Hand-over after the customer visit: Cat5e keystone jack

The customer fits out offices and sells wall plates and patch panels. They want an unshielded Cat5e keystone jack of the punch-down kind, with the wires punched at right angles to the plug, and covers for the finished wires. Volume is 2,000,000 a year.

It must fit:
- Their port, 14.8 wide x 19.4 high, in 1.5 mm sheet. It goes in from behind without tools, and a finger frees it with 20 N at most.
- Any RJ45 plug to IEC 60603-7, for 750 matings. A 50 N pull on the cord must not free the plug or the jack.
- Solid cores of 22 to 26 AWG, punched with a standard 110 impact tool, from a cable up to 5 mm over its jacket. Fitters lay the jack on any hard surface to punch it.

Room behind the plate is tight. With the wire covers on, the jack may be 21 mm wide, 27 mm high and 35 mm deep, measured from its front face. Mass is 10 g at most, because they ship by air.

Near-end crosstalk must be 43 dB or better at 100 MHz, for every combination of pairs. Power over Ethernet will run through it, so allow 1.5 A in each line.

It is used indoors, from -10 to 60 °C, and plastics must meet UL 94 V-0. The wiring code must be readable beside the wires.

They buy on price. We need a factory cost of 0.60 dollars or less, complete with wire covers.

**Design reasoning**

**What the jack has to carry**

Four loads matter. A cord pull of 50 N must go from the plug's latch into the panel without passing through the electrical parts. The 110 tool's blow must go from the wire into the bench. Eight springs press all their lives, at up to 60 °C. The panel latch bends at every fitting. I measure from the middle of the face's lower edge: x across, y to the rear, z up.

**Where eight wires go**

I put the wire slots 4 mm apart. In a single row, first to last is 28 mm; behind a nose of 11.6 that is already 39.6, over the 35 allowed. Across the jack, 28 breaks the 21 mm width. So there are two rows of four, 6.2 mm either side of the middle, with an 8 mm channel for the cable between them. Running the cable underneath the covers instead would add its 5 mm to a height of 24.1, and 29.1 is over the limit of 27.

**How the current gets there**

The cheapest-looking circuit is one stamping per line, spring at one end and wire fork at the other. But each line ends in a different place, so that means up to eight dies, and lines 3 and 6 have to cross others to balance crosstalk. I take a two-layer FR4 board, 1.0 thick, lying over springs and forks. Its tracks do the crossing, and small copper plates add the compensating capacitance; neither is in the model yet. Then one fork and two springs serve all eight lines. Whether it is also the cheaper way is still to be costed.

**Springs that survive the plug**

The springs are phosphor bronze strip, 0.5 thick and 0.46 wide where they enter the plug, at 1.02 pitch. Each runs up through the cavity at 17 degrees from a knee behind the nose. The plug's room ends 8.8 behind the face. In the shorter kind the middle of the bend lies at y 16.25, which leaves 7.45 of arm behind the plug to flex. With the leg inside the nose, which ends at 11.6, the middle of the bend could lie no further back than 9.6, and only 0.8 would be left. I expect about 600 MPa with the long arm, so the short one is out.

Solder holes of 0.8 in one row would leave only 0.22 of laminate between them. I stagger the legs at y = 18.0 and 20.2, hence the two kinds of spring. Thick gold goes only on the stripe that the plug wipes, with a flash elsewhere, which saves most of the gold.

Solder should not hold a lasting spring load, and unfilled plastic creeps at 60 °C. A carrier of PBT-GF30 grips the roots, stands the soldering heat, and has a comb with a sill on which the tips lie preloaded. The tips are therefore in line before they enter the nose.

**Cutting into the wire**

The fork is tinned phosphor bronze, 0.4 thick, with a 0.32 gap. The thinnest core is 0.40, so it meets 0.08 of interference. The tines are 6.3 long from a round eye and taper from 2.9 to 2.1 over both. I expect 10 N on 26 AWG and 27 N on 22 AWG, still to be tested.

The forks press into a block of PC V0 with five towers a row. Its wire slots narrow to 0.75 to grip the insulation, and a step level with their floors backs the tool's knife. Each wire cover bridges both rows and takes two slots of each, so one mould makes both caps. They are PA6 V0, which fills blades of 0.7.

**Holding to the panel**

The housing is PC-ABS V0. Zinc would be stiffer, but the nose walls alone come to about 1.0 cm³: 7 g in zinc against 1.2 g, which would take the jack from 8.5 to about 14 g.

A fixed ramp hooks under the port's lower edge, and a sprung latch snaps in front of the upper one. Hook to flange is 1.7 for the 1.5 sheet. The latch is 12.5 wide, 1.07 thick and 8.0 from root to hook, and must bend 1.0. With a rigid root, F = 3EIδ/L³ = 3 × 2300 × 1.28 × 1.0/8.0³ = 17 N, and strain is 1.5 × 1.07 × 1.0/8.0² = 2.5%. The post under it gives too, so both should be lower. Two bumpers stop the latch at 9 degrees, 1.25 at the hook, where strain is 3.1%; the grade's limit for repeated bending must be set against it.

The plug's latch bears on two faces 2.4 behind the front, each about 1.12 x 1.0: 50 N/2.24 mm² is 22 MPa. Four flange lugs pass the pull to the sheet at about 9 MPa.

**Taking the blow**

For punching, the jack lies on its roof. The blow goes from fork and block through the board to rails and struts under the roof, then to the latch's post and the two ribbed feet of the rear cover. The two front slots lie ahead of the post, so there the latch bends to its bumpers, which then carry it.

**Making and joining**

At this volume the five plastic parts are injection moulded, the forks and springs come from progressive dies, the board is etched, drilled and routed in panels, and the labels are die-cut PET film. The housing needs a front slide for the plug cavity and the gap under the latch, and a rear slide for the inside; the plug's catches are therefore cored from behind. Most deep faces along the pull get about 0.6 degrees, and 3 degrees where core shuts on cavity. There are no screws. The block's two clips snap 0.6 into the nose's floor, and the rear cover snaps over barbs on the roof, its crush ribs pressing the block forward. All parts are made to drawing, from bought strip, film, resin and laminate.

Assembly order:
1. Press the springs into the carrier, short ones first, with the arms held up until their tips pass behind the sill.
2. Set the board over their tails and solder.
3. Press the forks into the block, lay the board on their tails and solder.
4. Slide this insert into the housing until the clips click, then snap on the rear cover.
5. Stick on the labels, test all eight lines, and pack with two loose caps.

**Check against the brief**

- Port: met. The nose is 14.67 at its widest in 14.8, and the latch presses on the upper edge at 19.4.
- Release under 20 N: not yet shown. It is 17 N at 2300 MPa but 20 N in a grade of 2700, so grade and latch thickness must be settled; hand feel and latch life to be tested.
- RJ45 plug: the cavity is 11.9 x 6.8 at its tight end, still to be checked with the standard's gauges. 750 matings: to be tested.
- 50 N pull: 22 MPa at the catch is well under the plastic's yield of about 55; to be tested with real plugs.
- Wires and 110 tool: to be tested, the front slots above all.
- Cable up to 5 mm: met. The caps pass 5.5 across and 5.25 in height, and cap and rear cover pinch at 4.7. A thinner jacket is not pinched.
- Size with caps: met, at 18.6 wide, 24.1 high and 31.4 deep.
- Mass: met, 8.5 g against 10.
- Crosstalk: I expect about 45 dB against 43. To be tested, with the plates trimmed on first samples.
- 1.5 A: the longer spring, 25 mm at 0.23 mm², is at most 14 milliohm, so 32 mW. The temperature rise of the whole line is to be tested.
- -10 to 60 °C: to be tested, mainly the latch's hold when warm.
- V-0: the moulded parts' grades must be rated for their thinnest walls, 0.6 at the tips of the caps' blades and 0.3 at the edge of the carrier's sill; the label film is to be tested.
- Wiring code: there is a label for it on each side, but its print is still to be drawn and tried for legibility.
- Cost: not costed; it must be, against 0.60 dollars, before moulds are ordered. Three stampings for eight lines, one cap mould, striped gold and snap joints serve it.

Some thin margins stay open. With the lowest plug a spring presses with only about 1.06 N; with the plug lifted to the ceiling I expect 670 MPa against a proof stress of 690. Tolerances and relaxation can use up both, so the springs' arm and bend must be reworked. A six-way telephone plug can leave a set in pins 1 and 8. A core of 22 AWG leaves the gap about 0.1 wider, so that slot will not take 26 AWG afterwards. The customer must be asked whether either will happen; if so, springs or fork must change.

design.py (build123d, millimetres) builds the pieces and their assembly, and ends with product, the parts list, where each made piece names the folder of its shop programs. Its other words: bodies: what moves as one, the first standing still; joins: how the copies of a body hold; flexible: thin and springy; order: each copy with the way it comes from, and how far; show: about six seconds of the product at work; beside: lies by the product; limbs: a latch, tab or flap that bends as part of its piece; yearly: how many are made in a year; spec: the ratings, loads, sizes and flows of such a product; tools: tool points with their payload.

FILE: design.py
"""Cat5e punch-down keystone jack, unshielded, with its two wire caps.

The jack's sizes run from the middle of the face's lower edge: x across, y to the rear, z up.
"""
from math import asin, cos, degrees, radians, sin, tan

from build123d import *


WALL, EDGE_R, PLAY, DRAFT = 1.1, 0.3, 0.1, 0.6
LEAN = tan(radians(DRAFT))
SHUT_OFF = 3  # the draft where a mould's core shuts on its cavity

# Keystone face, flange, latch and ramp, for a port of 14.8 x 19.4 in 1.5 sheet
FACE_W, FACE_H, PORT_H, NOSE_DRAFT = 14.5, 16, 19.4, 0.5
BODY_W, NOSE_L, HOOK_Y, FLANGE_Y = 18, 11.6, 8.1, 9.8
LUG_H, LUG_L = 0.9, 0.7
ROOF_Z, ROOF_END = 16.3, 28
LATCH_W, LATCH_TIP, LATCH_ROOT, POST_T = 12.5, 5.6, 16.1, 1.9
LATCH_Z, LATCH_T, LATCH_R, TIP_T = 19.4, 1.05, 0.6, 0.2
HOOK_Z, HOOK_LAND = 20.4, 0.6
LATCH_SWING = round(degrees(asin((HOOK_Z - PORT_H) / (LATCH_ROOT - HOOK_Y))), 1)  # the hook passes the port
LATCH_STOP, BUMPER_W, BUMPER_X, BUMPER_Y = 9, 0.9, 2, 9  # the latch meets its two bumpers before it yields
RAMP_W, RAMP_L, RAMP_H = 10, 3, 1.3
FIELD_W, FIELD_H, FIELD_Z, FIELD_DEEP = 9, 2.7, 13.4, 0.2

# RJ45 jack, IEC 60603-7
PLUG_W, PLUG_H, PLUG_Z = 11.9, 6.8, 4.05
SLOT_W, SLOT_Z = 6.3, 2.2
NOTCH_W, NOTCH_Z, NOTCH_RISE_L = 4.06, 0.8, 1.2
CATCH_Y, PLUG_ROOM = 2.4, 6.4
STOP_Y = CATCH_Y + PLUG_ROOM
PIN_PITCH = 1.02
PIN_X = [(pin - 3.5) * PIN_PITCH for pin in range(8)]

# Inside of the housing
FRONT_T, STOP_Z, SPRING_ROOM_W, RAIL_W = 1.2, 7.6, 9.5, 1.7
STRUT_W, STRUT_X = 1.2, 4.75
CORNER_W, CORNER_X, CORNER_TOP = 2, 5.2, 3.1
BARB_W, BARB_L, BARB_H, BARB_LAND, BARB_Y = 2.2, 2.4, 0.6, 0.6, 22.9

# Rear cover
COVER_T, COVER_Z, COVER_TOP = 1.7, 7.8, 16.6
COVER_Y = ROOF_END + PLAY
COVER_END = COVER_Y + COVER_T
FOOT_W, FOOT_Y, FOOT_Z = 4.4, 21.3, 18.1
FEET_X = (-(BODY_W - FOOT_W) / 2, (BODY_W - FOOT_W) / 2)
RIB_W, RIB_Y, RIB_H, RIB_R, END_R = 1.8, 21.9, 1.1, 0.45, 0.2
TAB_W, TAB_X, TAB_L, TAB_Z, TAB_H = 2, 7.7, 1.6, 9.7, 2.7
LEDGE_W, LEDGE_Y, LIP_W, LIP_L = 7.3, 26.7, 8, 1.4
JAW_Y, JAW_Z, CRUSH_R = 27.3, 3.5, 0.3

# Board
BOARD_W, BOARD_T, BOARD_Z = 17.6, 1, 13
BOARD_TOP = BOARD_Z + BOARD_T
BOARD_Y, BOARD_END = NOSE_L, ROOF_END
TONGUE_W, TONGUE_Y, TONGUE_R = 11.2, 6, 0.5
TAIL_L, SPRING_HOLE, FORK_HOLE = BOARD_T + 0.7, 0.8, 1.1

# IDC block, for a 110 punch-down tool
BLOCK_Y, BLOCK_END = NOSE_L, ROOF_END - PLAY
BAND_W, BAND_END, BAND_Z, BAND_TOP, FLARE_TOP = 18.6, 28.6, 3.7, 6.1, 7.4
TOWER_H, TOWER_L, TOWER_OUT, TOWER_IN = 6, 16.5, 8.1, 4
TIP_Z = BAND_Z - TOWER_H
ROW_X, ROW_Y, IDC_PITCH = 6.2, 20.3, 4
IDC_Y = [ROW_Y + (slot - 1.5) * IDC_PITCH for slot in range(4)]
IDC_AT = [(side * ROW_X, y) for side in (-1, 1) for y in IDC_Y]
WIRE_SLOT, WIRE_FLOOR, MOUTH_W, MOUTH_H = 0.75, 2.9, 1.7, 1.2
BED_T, TUB_W, HEEL_W, ANVIL_X = 1.4, 9.3, 15.8, 8.4
SHELF_Y, SHELF_Z = 26.2, COVER_Z + WALL
POCKET_W, POCKET_L, SLIT_W = 1.1, 3.2, 0.5
CLIP_W, CLIP_T, CLIP_Z, CLIP_Y, CLIP_L, CLIP_BARB = 1.7, 1.1, 1.25, 5, 2.1, 0.7
RECESS_W, RECESS_L, RECESS_Z = 1.2, 2.3, 0.1

# IDC fork for 22 to 26 AWG
FORK_T, FORK_W, FORK_TIP_W, FORK_L, FORK_TAIL_W, FORK_R = 0.4, 2.9, 2.1, 13.4, 0.8, 0.2
GAP_W, LEAD_W, LEAD_L, EYE_D, EYE_AT = 0.32, 1.4, 1, 0.6, 7.1  # the gap is held to 0.02, and the tines are stiff enough to strip the thinnest core
TOOTH_AT, TOOTH_L, TOOTH_LAND, TOOTH_BITE = 2, 1.4, 0.4, 0.1

# Spring contacts, formed from strip; each pair of sizes is for the odd pins, then the even pins
SPRING_T, SPRING_W, SPRING_R, KNEE_R = 0.5, 0.46, 0.1, 1.5
LEG_Y, KNEE_W, PRELOAD = (18, 20.2), (0.7, 0.8), (5.2, 7.2)
SLOPE, SPRING_TIP_Y, TAPER_Y, SPRING_SWING = 17, 2.1, 13, 6  # the swing is what a plug adds
ROOT_W, ROOT_H, ROOT_BARB_L, SHOULDER_W, SHOULDER_L = 1, 1.6, 0.8, 1.5, 0.5
PIN_AT = [(x, LEG_Y[pin % 2]) for pin, x in enumerate(PIN_X)]

# Contact carrier
CARRIER_W, CARRIER_END, CARRIER_Z = TUB_W - PLAY, LEG_Y[1] + 1.3, 12
COMB_T, COMB_L, COMB_Z, COMB_TOP, WINDOW_END = 0.8, 0.9, PLUG_Z + PLUG_H + PLAY, BOARD_TOP - 2 * PLAY, 7.5
SILL_Y, SILL_Z = 2.55, 11.25  # the rear edge of the sill that the springs' tips press on

# Gates on the rear ends of housing and carrier, and the room round the stubs that they leave
HOUSING_GATE_W, HOUSING_GATE_H, CARRIER_GATE_W, CARRIER_GATE_H, STUB_ROOM = 0.9, 1.4, 1.2, 0.8, 0.2
HOUSING_GATE_X = (BODY_W + HOUSING_GATE_W) / 2 - RAIL_W

# Wire cap, in nylon, which fills its thin blades
CAP_L, CAP_W, CAP_H, CAP_FLOOR, CAP_LAND = 18.6, 7.8, 7.4, 1.4, 0.6
DISH_D, DISH_DEEP, PIP_D, PIP_H = 4.6, 0.6, 0.8, 0.2
VEE_W, VEE_FLAT, VEE_Z = 1.9, 0.5, 5.6
BLADE_T, BLADE_GAP, BLADE_Z = 0.7, 1.2, 5.4  # the blades have the least wall that fills
CHEEK_X, CHEEK_T, CHEEK_L = 3.85, 1.1, 5.4
NIB_W, NIB_H, NIB_FOOT, NIB_CREST = 1.6, 0.4, 3.3, 4.2
SADDLE_T, SADDLE_Z, SADDLE_DIP = 1, 3.2, 0.7
CAP_PLACES, CAP_TURN = [(27.9, 6.9), (26.3, 25.1)], 2

# Wiring label
LABEL_L, LABEL_H, LABEL_T, LABEL_R = 16, 6.4, 0.1, 1
LABEL_Y, LABEL_Z = 20.7, 10.8


def across(y):
    """The sketch plane (x, z) at a depth behind the face; it extrudes toward the front."""
    return Plane.XZ.offset(-y)


def level(z):
    return Plane.XY.offset(z)


def both(u):
    return (-u, u)


def rects(width, low, high, at=(0,), mode=Mode.ADD):
    """Rectangles of one width from low to high, centred on each place."""
    with Locations([(u, (low + high) / 2) for u in at]):
        Rectangle(width, high - low, mode=mode)


def outline(*points, mode=Mode.ADD):
    make_face(Wire.make_polygon(points).edges(), mode=mode)


def mirrored(right):
    """The corners of a symmetric outline, from those of its right half."""
    return right + [(-x, *rest) for x, *rest in reversed(right)]


def plug_room():
    """The plug's cavity, with the two latch slots as far as the catch."""
    with BuildPart() as room:
        with BuildSketch(across(STOP_Y)):
            rects(PLUG_W, PLUG_Z, PLUG_Z + PLUG_H)
        extrude(amount=STOP_Y, taper=-DRAFT)
        with BuildSketch(across(CATCH_Y)):
            rects(SLOT_W, SLOT_Z, PLUG_Z)
        extrude(amount=CATCH_Y)
        with BuildSketch(Plane.YZ):  # the notch's floor rises to a full wall, so that it fills
            outline((0, NOTCH_Z), (NOTCH_RISE_L, WALL), (CATCH_Y, WALL), (CATCH_Y, SLOT_Z), (0, SLOT_Z))
        extrude(amount=NOTCH_W / 2, both=True)
    return room.part


def clip_windows():
    # Windows in the nose's floor for the block's two clips
    with BuildPart() as windows:
        with BuildSketch():
            rects(CLIP_W + PLAY, CLIP_Y - CLIP_L - PLAY, CLIP_Y + PLAY / 2, both(CORNER_X))
        extrude(amount=WALL + PLAY)
    return windows.part


def make_housing():
    face, nose, side = FACE_W / 2, FACE_W / 2 + FLANGE_Y * tan(radians(NOSE_DRAFT)), BODY_W / 2
    ceiling, room_w, plug_top = ROOF_Z - WALL - (ROOF_END - NOSE_L) * LEAN, 2 * (nose - WALL), PLUG_Z + PLUG_H
    with BuildPart() as housing:
        # Nose, flange and roof: the side view, trimmed to the plan
        with BuildSketch(Plane.YZ):
            outline((0, 0), (NOSE_L - BOARD_TOP * LEAN, 0), (NOSE_L, BOARD_TOP), (ROOF_END, BOARD_TOP), (ROOF_END, ROOF_Z), (LATCH_ROOT, ROOF_Z), (0, FACE_H))
        extrude(amount=side, both=True)
        with BuildSketch():
            outline(*mirrored([(face, 0), (nose, FLANGE_Y), (side, FLANGE_Y), (side, ROOF_END)]))
        extrude(amount=ROOF_Z, mode=Mode.INTERSECT)
        fillet([e for e in housing.edges() if e.center().Y < FLANGE_Y - WALL], EDGE_R)
        fillet([e for e in housing.edges() if e.center().Z > FACE_H and abs(e.center().X) > side - PLAY], EDGE_R)

        # The flange is set back between its four stop lugs
        with BuildSketch(across(FLANGE_Y + LUG_L)):
            rects(side - nose, LUG_H, FACE_H - LUG_H, both((side + nose) / 2))
        extrude(amount=LUG_L, mode=Mode.SUBTRACT)

        # Latch: the hook's slope runs down to its tip, where the port's edge meets it, and the arm presses on that edge
        base, under, post = ROOF_Z - PLAY, LATCH_Z - LATCH_T, LATCH_ROOT + POST_T
        tip = under + (LATCH_ROOT - LATCH_TIP) * LEAN
        with BuildSketch(Plane.YZ) as latch:
            outline((LATCH_ROOT, base), (post + PLAY, base), (post, LATCH_Z), (HOOK_Y, PORT_H + PLAY), (HOOK_Y, HOOK_Z),
                    (HOOK_Y - HOOK_LAND, HOOK_Z), (LATCH_TIP, tip + TIP_T), (LATCH_TIP, tip), (LATCH_ROOT, under))
            rects(POST_T + 2 * WALL, ceiling, base, [LATCH_ROOT + POST_T / 2])
            fillet(latch.vertices().sort_by_distance((LATCH_ROOT, under))[0], LATCH_R)
            fillet([latch.vertices().sort_by_distance(corner)[0] for corner in
                    ((LATCH_ROOT, base), (post, base), (post, LATCH_Z), (HOOK_Y - HOOK_LAND, HOOK_Z))], EDGE_R)
        extrude(amount=LATCH_W / 2, both=True)

        # Two bumpers under the latch stop a thumb, and carry the hook while the front wires are punched
        bumper = under - (LATCH_ROOT - BUMPER_Y) * (tan(radians(LATCH_STOP)) - LEAN)
        with BuildSketch(across(BUMPER_Y)):
            rects(BUMPER_W, FACE_H - EDGE_R, bumper, both(BUMPER_X))
        extrude(amount=BUMPER_Y - LATCH_ROOT - LATCH_R, taper=-DRAFT)

        # Fixed ramp under the nose, and the barbs for the rear cover
        with BuildSketch(Plane.YZ):
            outline((HOOK_Y, 0), (HOOK_Y - RAMP_L, 0), (HOOK_Y - HOOK_LAND, -RAMP_H), (HOOK_Y, -RAMP_H))
        extrude(amount=RAMP_W / 2, both=True)
        with BuildSketch(*[Plane.YZ.offset(x) for x in FEET_X]):
            outline((BARB_Y, ROOF_Z), (BARB_Y + BARB_L, ROOF_Z), (BARB_Y + BARB_LAND, ROOF_Z + BARB_H), (BARB_Y, ROOF_Z + BARB_H))
        extrude(amount=BARB_W / 2, both=True)

        # Room for the solder joints between the board's two rails
        with BuildSketch(Plane.YZ):
            outline((NOSE_L, BOARD_TOP), (ROOF_END, BOARD_TOP), (ROOF_END, ROOF_Z - WALL), (NOSE_L, ceiling))
        extrude(amount=side - RAIL_W, both=True, mode=Mode.SUBTRACT)

        # Cored from the rear: a socket, the channel for the plug's latch and nose, two corners for the clips
        with BuildSketch(across(NOSE_L)):
            rects(room_w, WALL, ceiling)
        extrude(amount=NOSE_L - STOP_Y - WALL, mode=Mode.SUBTRACT)
        with BuildSketch(across(NOSE_L)):
            rects(SLOT_W + 2 * (NOSE_L - CATCH_Y) * LEAN, WALL, plug_top)
            rects(CORNER_W, WALL, CORNER_TOP, both(CORNER_X))
        extrude(amount=NOSE_L - CATCH_Y, taper=DRAFT, mode=Mode.SUBTRACT)
        add(clip_windows(), mode=Mode.SUBTRACT)

        # Room for the springs, and over it two ledges for their carrier
        with BuildSketch(across(NOSE_L)):
            rects(SPRING_ROOM_W, STOP_Z, ceiling)
            rects(room_w, CARRIER_Z - PLAY, ceiling)
        extrude(amount=NOSE_L - FRONT_T, taper=DRAFT, mode=Mode.SUBTRACT)

        # Two struts hold the board's tongue down, and lead the punch's blow into the latch's post
        with BuildSketch(across(FRONT_T)):
            rects(STRUT_W, BOARD_TOP - (TONGUE_Y - FRONT_T) * LEAN, ROOF_Z - WALL / 2, both(STRUT_X))
        extrude(amount=FRONT_T - FOOT_Y, taper=DRAFT)
        add(plug_room(), mode=Mode.SUBTRACT)

        # Sunk name field
        with BuildSketch(across(FIELD_DEEP)):
            rects(FIELD_W, FIELD_Z - FIELD_H / 2, FIELD_Z + FIELD_H / 2)
        extrude(amount=FIELD_DEEP, mode=Mode.SUBTRACT)
    return housing.part


def barb_pockets():
    # Blind pockets in the soles of the cover's feet
    with BuildPart() as pockets:
        with BuildSketch(level(ROOF_Z)):
            rects(BARB_W + 2 * PLAY, BARB_Y, BARB_Y + BARB_L + PLAY, FEET_X)
        extrude(amount=BARB_H + PLAY)
    return pockets.part


def make_rear_cover():
    crest = FOOT_Z + RIB_H
    with BuildPart() as cover:
        # Back plate, with the ends of the feet and their ribs
        with BuildSketch(across(COVER_END)) as back:
            rects(BODY_W, COVER_Z, COVER_TOP)
            rects(FOOT_W, COVER_TOP, FOOT_Z, FEET_X)
            fillet(back.vertices().group_by(Axis.Y)[-1], EDGE_R)
            rects(RIB_W, FOOT_Z, crest, FEET_X)
            fillet(back.vertices().group_by(Axis.Y)[-1], RIB_R)
        extrude(amount=COVER_T)
        fillet(cover.edges().group_by(Axis.Y)[-1].filter_by_position(Axis.Z, COVER_Z + PLAY, crest + PLAY), END_R)

        # Two ribbed feet lie on the roof; with the latch's post they take the punch's blow
        with BuildSketch(across(COVER_Y)) as foot:
            rects(FOOT_W, ROOF_Z, FOOT_Z, FEET_X)
            fillet(foot.vertices().group_by(Axis.Y)[-1], EDGE_R)
        extrude(amount=COVER_Y - FOOT_Y, taper=DRAFT)
        fillet(cover.edges().group_by(Axis.Y)[0], END_R)
        with BuildSketch(across(COVER_Y)) as rib:
            rects(RIB_W, FOOT_Z - EDGE_R, crest, FEET_X)
            fillet(rib.vertices().group_by(Axis.Y)[-1], RIB_R)
        extrude(amount=COVER_Y - RIB_Y, taper=DRAFT)
        fillet(cover.edges(Select.LAST).group_by(Axis.Y)[0].filter_by_position(Axis.Z, FOOT_Z, crest), EDGE_R)
        add(barb_pockets(), mode=Mode.SUBTRACT)

        # Recesses for the block's heel and the stub of the housing's gate, ledge under the block's shelf and lip under the roof
        with BuildSketch(across(BAND_END + PLAY)):
            rects(HEEL_W + 2 * PLAY, COVER_Z, BOARD_Z + PLAY)
            rects(HOUSING_GATE_W + 2 * STUB_ROOM, BOARD_TOP - STUB_ROOM, BOARD_TOP + HOUSING_GATE_H + STUB_ROOM, [HOUSING_GATE_X])
        extrude(amount=WALL, mode=Mode.SUBTRACT)
        with BuildSketch(across(BAND_END + PLAY)):
            rects(LEDGE_W, COVER_Z, COVER_Z + WALL)
        extrude(amount=BAND_END + PLAY - LEDGE_Y)
        chamfer(cover.edges(Select.LAST).group_by(Axis.Y)[0].sort_by(Axis.Z)[-1], EDGE_R)
        with BuildSketch(across(COVER_Y)):
            rects(LIP_W, BOARD_TOP + PLAY, ROOF_Z - WALL - PLAY)
        extrude(amount=LIP_L)
        chamfer(cover.edges(Select.LAST).group_by(Axis.Y)[0].sort_by(Axis.Z)[-1], EDGE_R)

        # Two crush ribs press the block forward, and a jaw pinches the cable against the rear cap's saddle
        with BuildSketch(level(COVER_Z)):
            with Locations([(x, BAND_END - PLAY + CRUSH_R) for x in both(ROW_X)]):
                Circle(CRUSH_R)
        extrude(amount=BOARD_Z + PLAY - COVER_Z)
        with BuildSketch(across(BAND_END + PLAY)):
            rects(LEDGE_W, JAW_Z, COVER_Z)
        extrude(amount=BAND_END + PLAY - JAW_Y)
        chamfer(cover.edges().group_by(Axis.Z)[0].sort_by(Axis.Y)[0], EDGE_R)

        # A tab on the back at each side
        with BuildSketch(across(COVER_END)):
            rects(TAB_W, TAB_Z, TAB_Z + TAB_H, both(TAB_X))
        extrude(amount=-TAB_L)
    return cover.part


def fork_pockets():
    # Pockets whose round ends centre the forks; across the wire slots their flanks close to slits in which the tines can spread
    end = BOARD_Z - FORK_L - EDGE_R
    wedge = mirrored([(SLIT_W / 2, end), (SLIT_W / 2 + (BOARD_Z - end) * tan(radians(SHUT_OFF)), BOARD_Z)])
    with BuildPart() as pockets:
        with BuildSketch(level(BOARD_Z)):
            with Locations(IDC_AT):
                SlotOverall(POCKET_L, POCKET_W, rotation=90)
        extrude(amount=end - BOARD_Z, taper=DRAFT)
        with BuildSketch(across(BAND_END)):
            for x in both(ROW_X):
                outline(*[(x + u, z) for u, z in wedge])
        extrude(amount=BAND_END - BLOCK_Y, mode=Mode.INTERSECT)
    return pockets.part


def nib_recesses():
    # Recesses in the towers' inner faces, on whose floors the caps' nibs catch
    with BuildPart() as recesses:
        with BuildSketch(level(PLUG_Z)) as windows:
            with Locations([(x, ROW_Y + y) for x in both(TOWER_IN) for y in both(IDC_PITCH)]):
                Rectangle(RECESS_W, RECESS_L)
        extrude(amount=BOARD_Z - PLUG_Z, taper=-DRAFT)
        extrude(windows.sketch, amount=RECESS_Z - PLUG_Z, taper=SHUT_OFF)
    return recesses.part


def ledge_room():
    # Room under the block's shelf, at the rear end of the cable channel
    with BuildPart() as room:
        with BuildSketch(level(PLUG_Z)):
            rects(2 * TOWER_IN, SHELF_Y, COVER_END)
        extrude(amount=SHELF_Z - PLUG_Z, taper=SHUT_OFF)
    return room.part


def make_idc_block():
    throat = TIP_Z + MOUTH_H
    slot = mirrored([(WIRE_SLOT / 2, WIRE_FLOOR), (WIRE_SLOT / 2 + (WIRE_FLOOR - throat) * LEAN, throat), (MOUTH_W / 2, TIP_Z)])
    with BuildPart() as block:
        # Band, flare and body, whose heel reaches into the rear cover
        with BuildSketch(level(BAND_TOP)):
            rects(BAND_W, BLOCK_Y, BAND_END)
        with BuildSketch(level(FLARE_TOP)) as waist:
            rects(BODY_W, BLOCK_Y + PLAY, BLOCK_END)
        loft()
        extrude(block.faces().sort_by(Axis.Z)[0], amount=BAND_TOP - BAND_Z)
        extrude(waist.sketch, amount=BOARD_Z - FLARE_TOP, taper=DRAFT)
        with BuildSketch(level(BAND_TOP)):
            rects(HEEL_W, SHELF_Y, BAND_END)
        extrude(amount=BOARD_Z - BAND_TOP, taper=DRAFT)

        # Two rows of towers, each with four wire slots and their funnels
        with BuildSketch(level(BAND_Z)):
            rects(TOWER_OUT - TOWER_IN, ROW_Y - TOWER_L / 2, ROW_Y + TOWER_L / 2, both((TOWER_OUT + TOWER_IN) / 2))
        extrude(amount=-TOWER_H, taper=DRAFT)
        with BuildSketch(level(BAND_Z)):  # a step level with the slots' floors is the anvil for the tool's knife
            rects(ANVIL_X - ROW_X, ROW_Y - TOWER_L / 2, ROW_Y + TOWER_L / 2, both((ANVIL_X + ROW_X) / 2))
        extrude(amount=WIRE_FLOOR - BAND_Z, taper=DRAFT)
        with BuildSketch(Plane.YZ):
            for y in IDC_Y:
                outline(*[(y + u, z) for u, z in slot])
        extrude(amount=ANVIL_X, both=True, mode=Mode.SUBTRACT)

        # Cable bed and shelf
        with BuildSketch(level(PLUG_Z)):
            rects(2 * TOWER_IN, BLOCK_Y, BAND_END)
        extrude(amount=BAND_Z - PLUG_Z, mode=Mode.SUBTRACT)
        add(ledge_room(), mode=Mode.SUBTRACT)

        # A wall shuts the cable channel off from the plug's room; its two clips snap into the nose's floor
        with BuildSketch(level(PLUG_Z)):
            rects(2 * CORNER_X + CLIP_W, BLOCK_Y, BLOCK_Y + WALL)
        extrude(amount=CLIP_Z - PLUG_Z)
        tip, barb, top = CLIP_Y - CLIP_L, CLIP_Z - CLIP_BARB, CLIP_Z + CLIP_T
        with BuildSketch(*[Plane.YZ.offset(x) for x in both(CORNER_X)]):
            outline((BLOCK_Y, CLIP_Z), (CLIP_Y, CLIP_Z), (CLIP_Y, barb), (CLIP_Y - BARB_LAND, barb), (tip, CLIP_Z + PLAY),
                    (tip, top - EDGE_R), (CLIP_Y, top), (BLOCK_Y, top + EDGE_R))
        extrude(amount=CLIP_W / 2, both=True)

        # Open to the board: the room for carrier and springs, coring, and the forks' pockets
        seat = CARRIER_END + PLAY / 2
        with BuildSketch(level(BOARD_Z)):
            rects(TUB_W, STOP_Y, seat)
            rects(TUB_W, seat + WALL, SHELF_Y - WALL)
        extrude(amount=PLUG_Z + BED_T - BOARD_Z, taper=DRAFT, mode=Mode.SUBTRACT)
        with BuildSketch(level(BOARD_Z)):
            rects(TUB_W, SHELF_Y - 2 * WALL, BAND_END - WALL)
        extrude(amount=SHELF_Z + WALL - BOARD_Z, mode=Mode.SUBTRACT)
        add(nib_recesses(), mode=Mode.SUBTRACT)
        add(fork_pockets(), mode=Mode.SUBTRACT)

        # A notch in the wall behind the carrier clears the stub of its gate
        with BuildSketch(level(BOARD_Z)):
            rects(CARRIER_GATE_W + 2 * STUB_ROOM, CARRIER_END, seat + WALL + PLAY)
        extrude(amount=-CARRIER_GATE_H - STUB_ROOM, mode=Mode.SUBTRACT)
    return block.part

def fork_outline():
    """Corners (x, y, radius) of the fork, from its shoulder: solder tail, barbs that bite into the pocket, tapered tines."""
    tail, edge, crest = FORK_TAIL_W / 2, FORK_W / 2, POCKET_L / 2 - (TOOTH_AT + TOOTH_LAND) * LEAN + TOOTH_BITE / 2
    barb = [(edge, -TOOTH_AT, 0), (crest, -TOOTH_AT, 0), (crest, -TOOTH_AT - TOOTH_LAND, 0), (edge, -TOOTH_AT - TOOTH_L, 0)]
    return mirrored([(tail, TAIL_L, FORK_R), (tail, 0, FORK_R), (edge, 0, FORK_R), *barb, (edge, -EYE_AT, 0), (FORK_TIP_W / 2, -FORK_L, FORK_R)])


def fork_gap():
    """Corners of the wire gap, with the V whose edges cut the insulation."""
    return mirrored([(GAP_W / 2, -EYE_AT), (GAP_W / 2, LEAD_L - FORK_L), (LEAD_W / 2, -FORK_L)])


def blank(corners):
    """The face of a stamped blank, from its corners (x, y, radius)."""
    with BuildSketch() as face:
        with BuildLine():
            FilletPolyline([(x, y) for x, y, _ in corners], radius=[r for _, _, r in corners], close=True)
        make_face()
    return face.sketch


def make_idc_fork():
    with BuildPart() as fork:
        with BuildSketch():
            add(blank(fork_outline()))
            outline(*fork_gap(), mode=Mode.SUBTRACT)
            with Locations((0, -EYE_AT)):
                Circle(EYE_D / 2, mode=Mode.SUBTRACT)
        extrude(amount=FORK_T)
    return fork.part


def knee(row):
    """The middle (y, z) of a spring's bend, such that the arm's underside lies on the carrier's sill."""
    y = LEG_Y[row] - SPRING_T / 2 - KNEE_R
    return y, SILL_Z - (y - SILL_Y) * tan(radians(SLOPE)) + (KNEE_R + SPRING_T) / cos(radians(SLOPE))


def spring_leg(row):
    """Corners (x, height over the knee, radius) of one edge: solder tail, barbed root, the shoulder that stops its pressing, leg."""
    top = BOARD_Z - knee(row)[1]
    tail, root, shoulder, leg, seat = SPRING_W / 2, ROOT_W / 2, SHOULDER_W / 2, KNEE_W[row] / 2, top - ROOT_H
    return [(tail, top + TAIL_L, 0), (tail, top, 0), (root + TOOTH_BITE, top - ROOT_BARB_L, 0), (root, top - ROOT_BARB_L, 0), (root, seat, 0),
            (shoulder, seat, SPRING_R), (shoulder, seat - SHOULDER_L, SPRING_R), (leg, seat - SHOULDER_L, SPRING_R), (leg, 0, 0)]


def spring_arm(row):
    """Corners (x, distance from the knee, radius) of one edge: the arm narrows to the width that enters a plug's slot."""
    start = knee(row)[0] - (KNEE_R + SPRING_T) * sin(radians(SLOPE))
    return [(KNEE_W[row] / 2, 0, 0), *[(SPRING_W / 2, (start - y) / cos(radians(SLOPE)), r) for y, r in ((TAPER_Y, 0), (SPRING_TIP_Y, SPRING_R))]]


def spring(row):
    bend = Pos(0, *knee(row))
    with BuildPart() as contact:
        with BuildSketch(Plane(bend * across(KNEE_R).location)):
            add(blank(mirrored(spring_leg(row))))
        extrude(amount=-SPRING_T)
        with BuildSketch(Plane(bend)):
            rects(KNEE_W[row], KNEE_R, KNEE_R + SPRING_T)
        revolve(axis=Axis(bend.position, (-1, 0, 0)), revolution_arc=90 + SLOPE)
        with BuildSketch(Plane(bend * Rot(-SLOPE, 0, 180) * Pos(0, 0, -KNEE_R))):
            add(blank(mirrored(spring_arm(row))))
        extrude(amount=-SPRING_T)
    return contact.part


def make_short_contact():
    return spring(0)


def make_long_contact():
    return spring(1)


def make_carrier():
    back, slot = FRONT_T + COMB_T, SPRING_W + PLAY
    with BuildPart() as carrier:
        # A plate under the board, wider where it rides on the ledges in the nose, with a window for the springs' tips
        with BuildSketch(level(BOARD_Z)):
            rects(TONGUE_W, FRONT_T, BOARD_Y - WALL)
            rects(CARRIER_W, FRONT_T, CARRIER_END)
            rects(2 * PIN_X[-1] + slot, back, WINDOW_END, mode=Mode.SUBTRACT)
        extrude(amount=CARRIER_Z - BOARD_Z)
        chamfer([e for e in carrier.edges().group_by(Axis.Y)[0] if e.center().Z < BOARD_Z], EDGE_R)

        # A pad with a slot for each spring's root; it runs on toward the window, and stiffens the plate against their preload
        with BuildSketch(level(BOARD_Z)):
            rects(CARRIER_W, WINDOW_END + WALL, CARRIER_END)
        extrude(amount=-ROOT_H)
        with BuildSketch(level(BOARD_Z)):
            with Locations(PIN_AT):
                Rectangle(ROOT_W, SPRING_T)
        extrude(amount=-ROOT_H, mode=Mode.SUBTRACT)

        # The comb keeps each spring's tip in line, and preloaded on the sill
        with BuildSketch(level(COMB_Z)):
            rects(CARRIER_W, FRONT_T, back + COMB_L)
        extrude(amount=COMB_TOP - COMB_Z)
        with BuildSketch(*[Plane.YZ.offset(x) for x in PIN_X]):
            outline((back, SILL_Z + (SILL_Y - back) * tan(radians(SLOPE))), (SILL_Y, SILL_Z), (SILL_Y, COMB_Z),
                    (WINDOW_END, COMB_Z), (WINDOW_END, COMB_TOP), (back, COMB_TOP))
        extrude(amount=slot / 2, both=True, mode=Mode.SUBTRACT)
    return carrier.part


def make_board():
    with BuildPart() as board:
        with BuildSketch() as plan:
            rects(BOARD_W, BOARD_Y, BOARD_END)
            rects(TONGUE_W, TONGUE_Y, BOARD_Y)
            fillet(plan.vertices().filter_by_position(Axis.X, *both(TONGUE_W / 2 + PLAY)), TONGUE_R)
        extrude(amount=BOARD_T)
        with Locations(PIN_AT):
            Hole(SPRING_HOLE / 2)
        with Locations(IDC_AT):
            Hole(FORK_HOLE / 2)
    return board.part


def nib_windows():
    # The steel that forms the underside of each nib leaves a window in the cap's floor
    with BuildPart() as windows:
        with BuildSketch():
            rects(WALL, -NIB_W / 2 - PLAY, NIB_W / 2 + PLAY, both(CHEEK_X - PLAY + WALL / 2))
        extrude(amount=NIB_CREST, taper=DRAFT)
    return windows.part


def make_cap():
    end, grip, slots = CAP_L / 2, TOWER_OUT + PLAY, both(IDC_PITCH / 2)
    with BuildPart() as cap:
        with BuildSketch():
            RectangleRounded(CAP_L, CAP_W, EDGE_R)
        extrude(amount=CAP_H, taper=DRAFT)

        # End walls, with a lead-in and a notch for each wire
        with BuildSketch(Plane.XZ):
            outline(*mirrored([(grip, CAP_FLOOR), (grip + (VEE_Z - CAP_FLOOR) * LEAN, VEE_Z), (end - CAP_H * LEAN - CAP_LAND, CAP_H)]))
        extrude(amount=CAP_W / 2, both=True, mode=Mode.SUBTRACT)
        with BuildSketch(Plane.YZ):
            for y in slots:
                outline(*[(y + u, z) for u, z in mirrored([(VEE_W / 2, CAP_H), (VEE_FLAT / 2, VEE_Z)])])
        extrude(amount=end, both=True, mode=Mode.SUBTRACT)

        # Stuffer blades on both sides of each fork, and the cheeks beside the cable
        with BuildSketch(level(CAP_FLOOR)):
            with Locations([(x, y) for x in both((grip + CHEEK_X) / 2) for y in slots]):
                Rectangle(grip - CHEEK_X + CHEEK_T, BLADE_T)
            rects(BLADE_GAP, -CAP_W / 2, CAP_W / 2, both(ROW_X), mode=Mode.SUBTRACT)
            rects(CHEEK_T, -CHEEK_L / 2, CHEEK_L / 2, both(CHEEK_X - CHEEK_T / 2))
        extrude(amount=BLADE_Z - CAP_FLOOR, taper=DRAFT)

        # A nib on each cheek snaps into a recess in its tower
        add(nib_windows(), mode=Mode.SUBTRACT)
        nib = [(CHEEK_X - PLAY, NIB_FOOT), (CHEEK_X + NIB_H, NIB_CREST), (CHEEK_X - PLAY, BLADE_Z)]
        with BuildSketch(Plane.XZ):
            outline(*nib)
            mirror(about=Plane.YZ)
        extrude(amount=NIB_W / 2, both=True)

        # A saddle for the cable on each side, and a dish with a pip between them
        side, seat = CAP_W / 2 - CAP_FLOOR * LEAN, CHEEK_X - CHEEK_T
        with BuildSketch(level(CAP_FLOOR)):
            rects(2 * CHEEK_X, -side, side)
            rects(2 * seat, SADDLE_T - side, side - SADDLE_T, mode=Mode.SUBTRACT)
        extrude(amount=SADDLE_Z - CAP_FLOOR, taper=DRAFT)
        radius = (seat**2 + SADDLE_DIP**2) / (2 * SADDLE_DIP)
        with BuildSketch(Plane.XZ):
            with Locations((0, SADDLE_Z - SADDLE_DIP + radius)):
                Circle(radius)
            rects(2 * seat, 0, SADDLE_Z, mode=Mode.INTERSECT)
        extrude(amount=CAP_W / 2, both=True, mode=Mode.SUBTRACT)
        radius = (DISH_D**2 / 4 + DISH_DEEP**2) / (2 * DISH_DEEP)
        with BuildSketch(Plane.XZ):
            with Locations((0, CAP_FLOOR - DISH_DEEP + radius)):
                Circle(radius)
            rects(DISH_D, 0, CAP_FLOOR, [DISH_D / 2], mode=Mode.INTERSECT)
            rects(PIP_D, 0, CAP_FLOOR - DISH_DEEP + PIP_H, mode=Mode.SUBTRACT)
        revolve(mode=Mode.SUBTRACT)
    return cap.part


def make_label():
    with BuildPart() as label:
        with BuildSketch():
            RectangleRounded(LABEL_L, LABEL_H, LABEL_R)
        extrude(amount=LABEL_T)
    return label.part


JACK = Pos(0, 0, -TIP_Z)

if __name__ == "__main__":
    fork, short, long, cap, label = make_idc_fork(), make_short_contact(), make_long_contact(), make_cap(), make_label()
    sideways = Plane.YZ.location
    assembly = Compound(children=[
        JACK * make_housing(),  # Housing-1
        JACK * make_rear_cover(),  # Rear cover-1
        JACK * make_idc_block(),  # IDC block-1
        JACK * Pos(0, 0, BOARD_Z) * make_board(),  # Board-1
        JACK * make_carrier(),  # Carrier-1
        *[JACK * Pos(x - FORK_T / 2, y, BOARD_Z) * sideways * fork for x, y in IDC_AT],  # IDC fork
        *[JACK * Pos(x, 0) * short for x in PIN_X[0::2]],  # Short contact
        *[JACK * Pos(x, 0) * long for x in PIN_X[1::2]],  # Long contact
        *[JACK * Pos(0, LABEL_Y, LABEL_Z) * Rot(0, 0, turn) * Pos(BODY_W / 2, 0) * sideways * label for turn in (0, 180)],  # Label
        *[Pos(x, y) * Rot(0, 0, CAP_TURN) * cap for x, y in CAP_PLACES],  # Cap
    ])

FORKS = [f"IDC fork-{n}" for n in range(1, 9)]
CONTACTS = [f"{kind} contact-{n}" for n in range(1, 5) for kind in ("Short", "Long")]
SPRINGS = [f"spring {pin}" for pin in range(1, 9)]
UP, DOWN, REAR = [0, 0, 1], [0, 0, -1], [0, 1, 0]
AMPS = 1.5

product = {
    "name": "Cat5e punch-down keystone jack",
    "yearly": 2000000,
    "pieces": {
        "Housing": {"folder": "housing", "material": "PC-ABS V0", "finish": "#00684a plastic"},
        "Rear cover": {"folder": "rear_cover", "material": "PC-ABS V0", "finish": "#00684a plastic"},
        "IDC block": {"folder": "idc_block", "material": "PC V0", "finish": "#dcd7cc plastic"},
        "Cap": {"folder": "cap", "material": "PA6 V0", "finish": "#e2dcd6 plastic"},
        "Carrier": {"folder": "carrier", "material": "PBT-GF30 V0", "finish": "black plastic"},
        "Board": {"folder": "board", "material": "FR4", "finish": "#0b3b22 plastic"},  # green solder mask
        "IDC fork": {"folder": "idc_fork", "material": "phosphor bronze", "finish": "tin"},
        "Short contact": {"folder": "short_contact", "material": "phosphor bronze", "finish": "gold", "flexible": True},
        "Long contact": {"folder": "long_contact", "material": "phosphor bronze", "finish": "gold", "flexible": True},
        "Label": {"folder": "label", "material": "PET", "finish": "white plastic", "flexible": True},
    },
    "bodies": {"jack": ["Housing-1"]},
    "joins": [
        ["Rear cover-1", "Housing-1", "snap"],
        ["IDC block-1", "Housing-1", "snap"],
        *[[fork, "IDC block-1", "press"] for fork in FORKS],
        *[[contact, "Carrier-1", "press"] for contact in CONTACTS],
        *[[tail, "Board-1", "solder"] for tail in FORKS + CONTACTS],
        ["Label-1", "IDC block-1", "glue"],
        ["Label-2", "IDC block-1", "glue"],
    ],
    "limbs": [
        {"name": "latch", "of": "Housing-1", "box": [[-FACE_W / 2, 0, ROOF_Z + WALL], [FACE_W / 2, LATCH_ROOT, HOOK_Z + WALL]],
         "at": [0, LATCH_ROOT, LATCH_Z - LATCH_T / 2 - TIP_Z], "axis": [1, 0, 0], "range": [0, LATCH_STOP]},
        *[{"name": name, "of": contact, "box": [[-WALL, 0, 0], [WALL, y - KNEE_R, BOARD_Z]],
           "at": [x, y - KNEE_R, z - KNEE_R - TIP_Z], "axis": [-1, 0, 0], "range": [0, SPRING_SWING]}
          for name, contact, x, (y, z) in zip(SPRINGS, CONTACTS, PIN_X, [knee(0), knee(1)] * 4)],
    ],
    "beside": ["Cap-1", "Cap-2"],
    "order": [
        {"group": "wired board", "steps": [
            {"put": ["Carrier-1"]},
            # The press tool holds the arms bent up until their tips have passed behind the sill
            {"put": CONTACTS[0::2], "from": DOWN, "travel": 8},
            {"put": CONTACTS[1::2], "from": DOWN, "travel": 8},
            {"put": ["Board-1"], "from": UP, "travel": 5},
        ]},
        {"group": "insert", "steps": [
            {"put": ["IDC block-1"]},
            {"put": FORKS, "from": UP, "travel": 18},
            {"put": ["@wired board"], "from": UP, "travel": 12},
        ]},
        {"put": ["Housing-1"]},
        {"put": ["@insert"], "from": REAR, "travel": 30},
        {"put": ["Rear cover-1"], "from": REAR, "travel": 12},
        {"put": ["Label-1"], "from": [1, 0, 0], "travel": 6},
        {"put": ["Label-2"], "from": [-1, 0, 0], "travel": 6},
        {"put": ["Cap-1", "Cap-2"], "from": UP, "travel": 10},
    ],
    "show": [
        {"move": {"latch": LATCH_SWING}, "seconds": 1.5},
        {"move": {"latch": 0}, "seconds": 1},
        {"move": dict.fromkeys(SPRINGS, SPRING_SWING), "seconds": 2},
        {"move": dict.fromkeys(SPRINGS, 0), "seconds": 1.5},
    ],
    "spec": {
        "mates": [["Housing-1", "RJ45 jack"], ["Housing-1", "keystone jack"]],
        "swap": {"pull": REAR, "grip": "Housing-1", "release": "latch", "tools": False},  # it tilts about the ramp as it leaves
        "amps": {"Short contact-1": AMPS, "Long contact-1": AMPS, "IDC fork-1": AMPS},  # the same in all eight lines
        "loads": [{"on": "Housing-1", "newtons": 50, "way": [0, -1, 0], "at": [(SLOT_W + NOTCH_W) / 4, CATCH_Y, SLOT_Z - TIP_Z]}],
        "size": [BAND_W, COVER_END + TAB_L, HOOK_Z - TIP_Z],
        "grams": 8.5,
    },
}
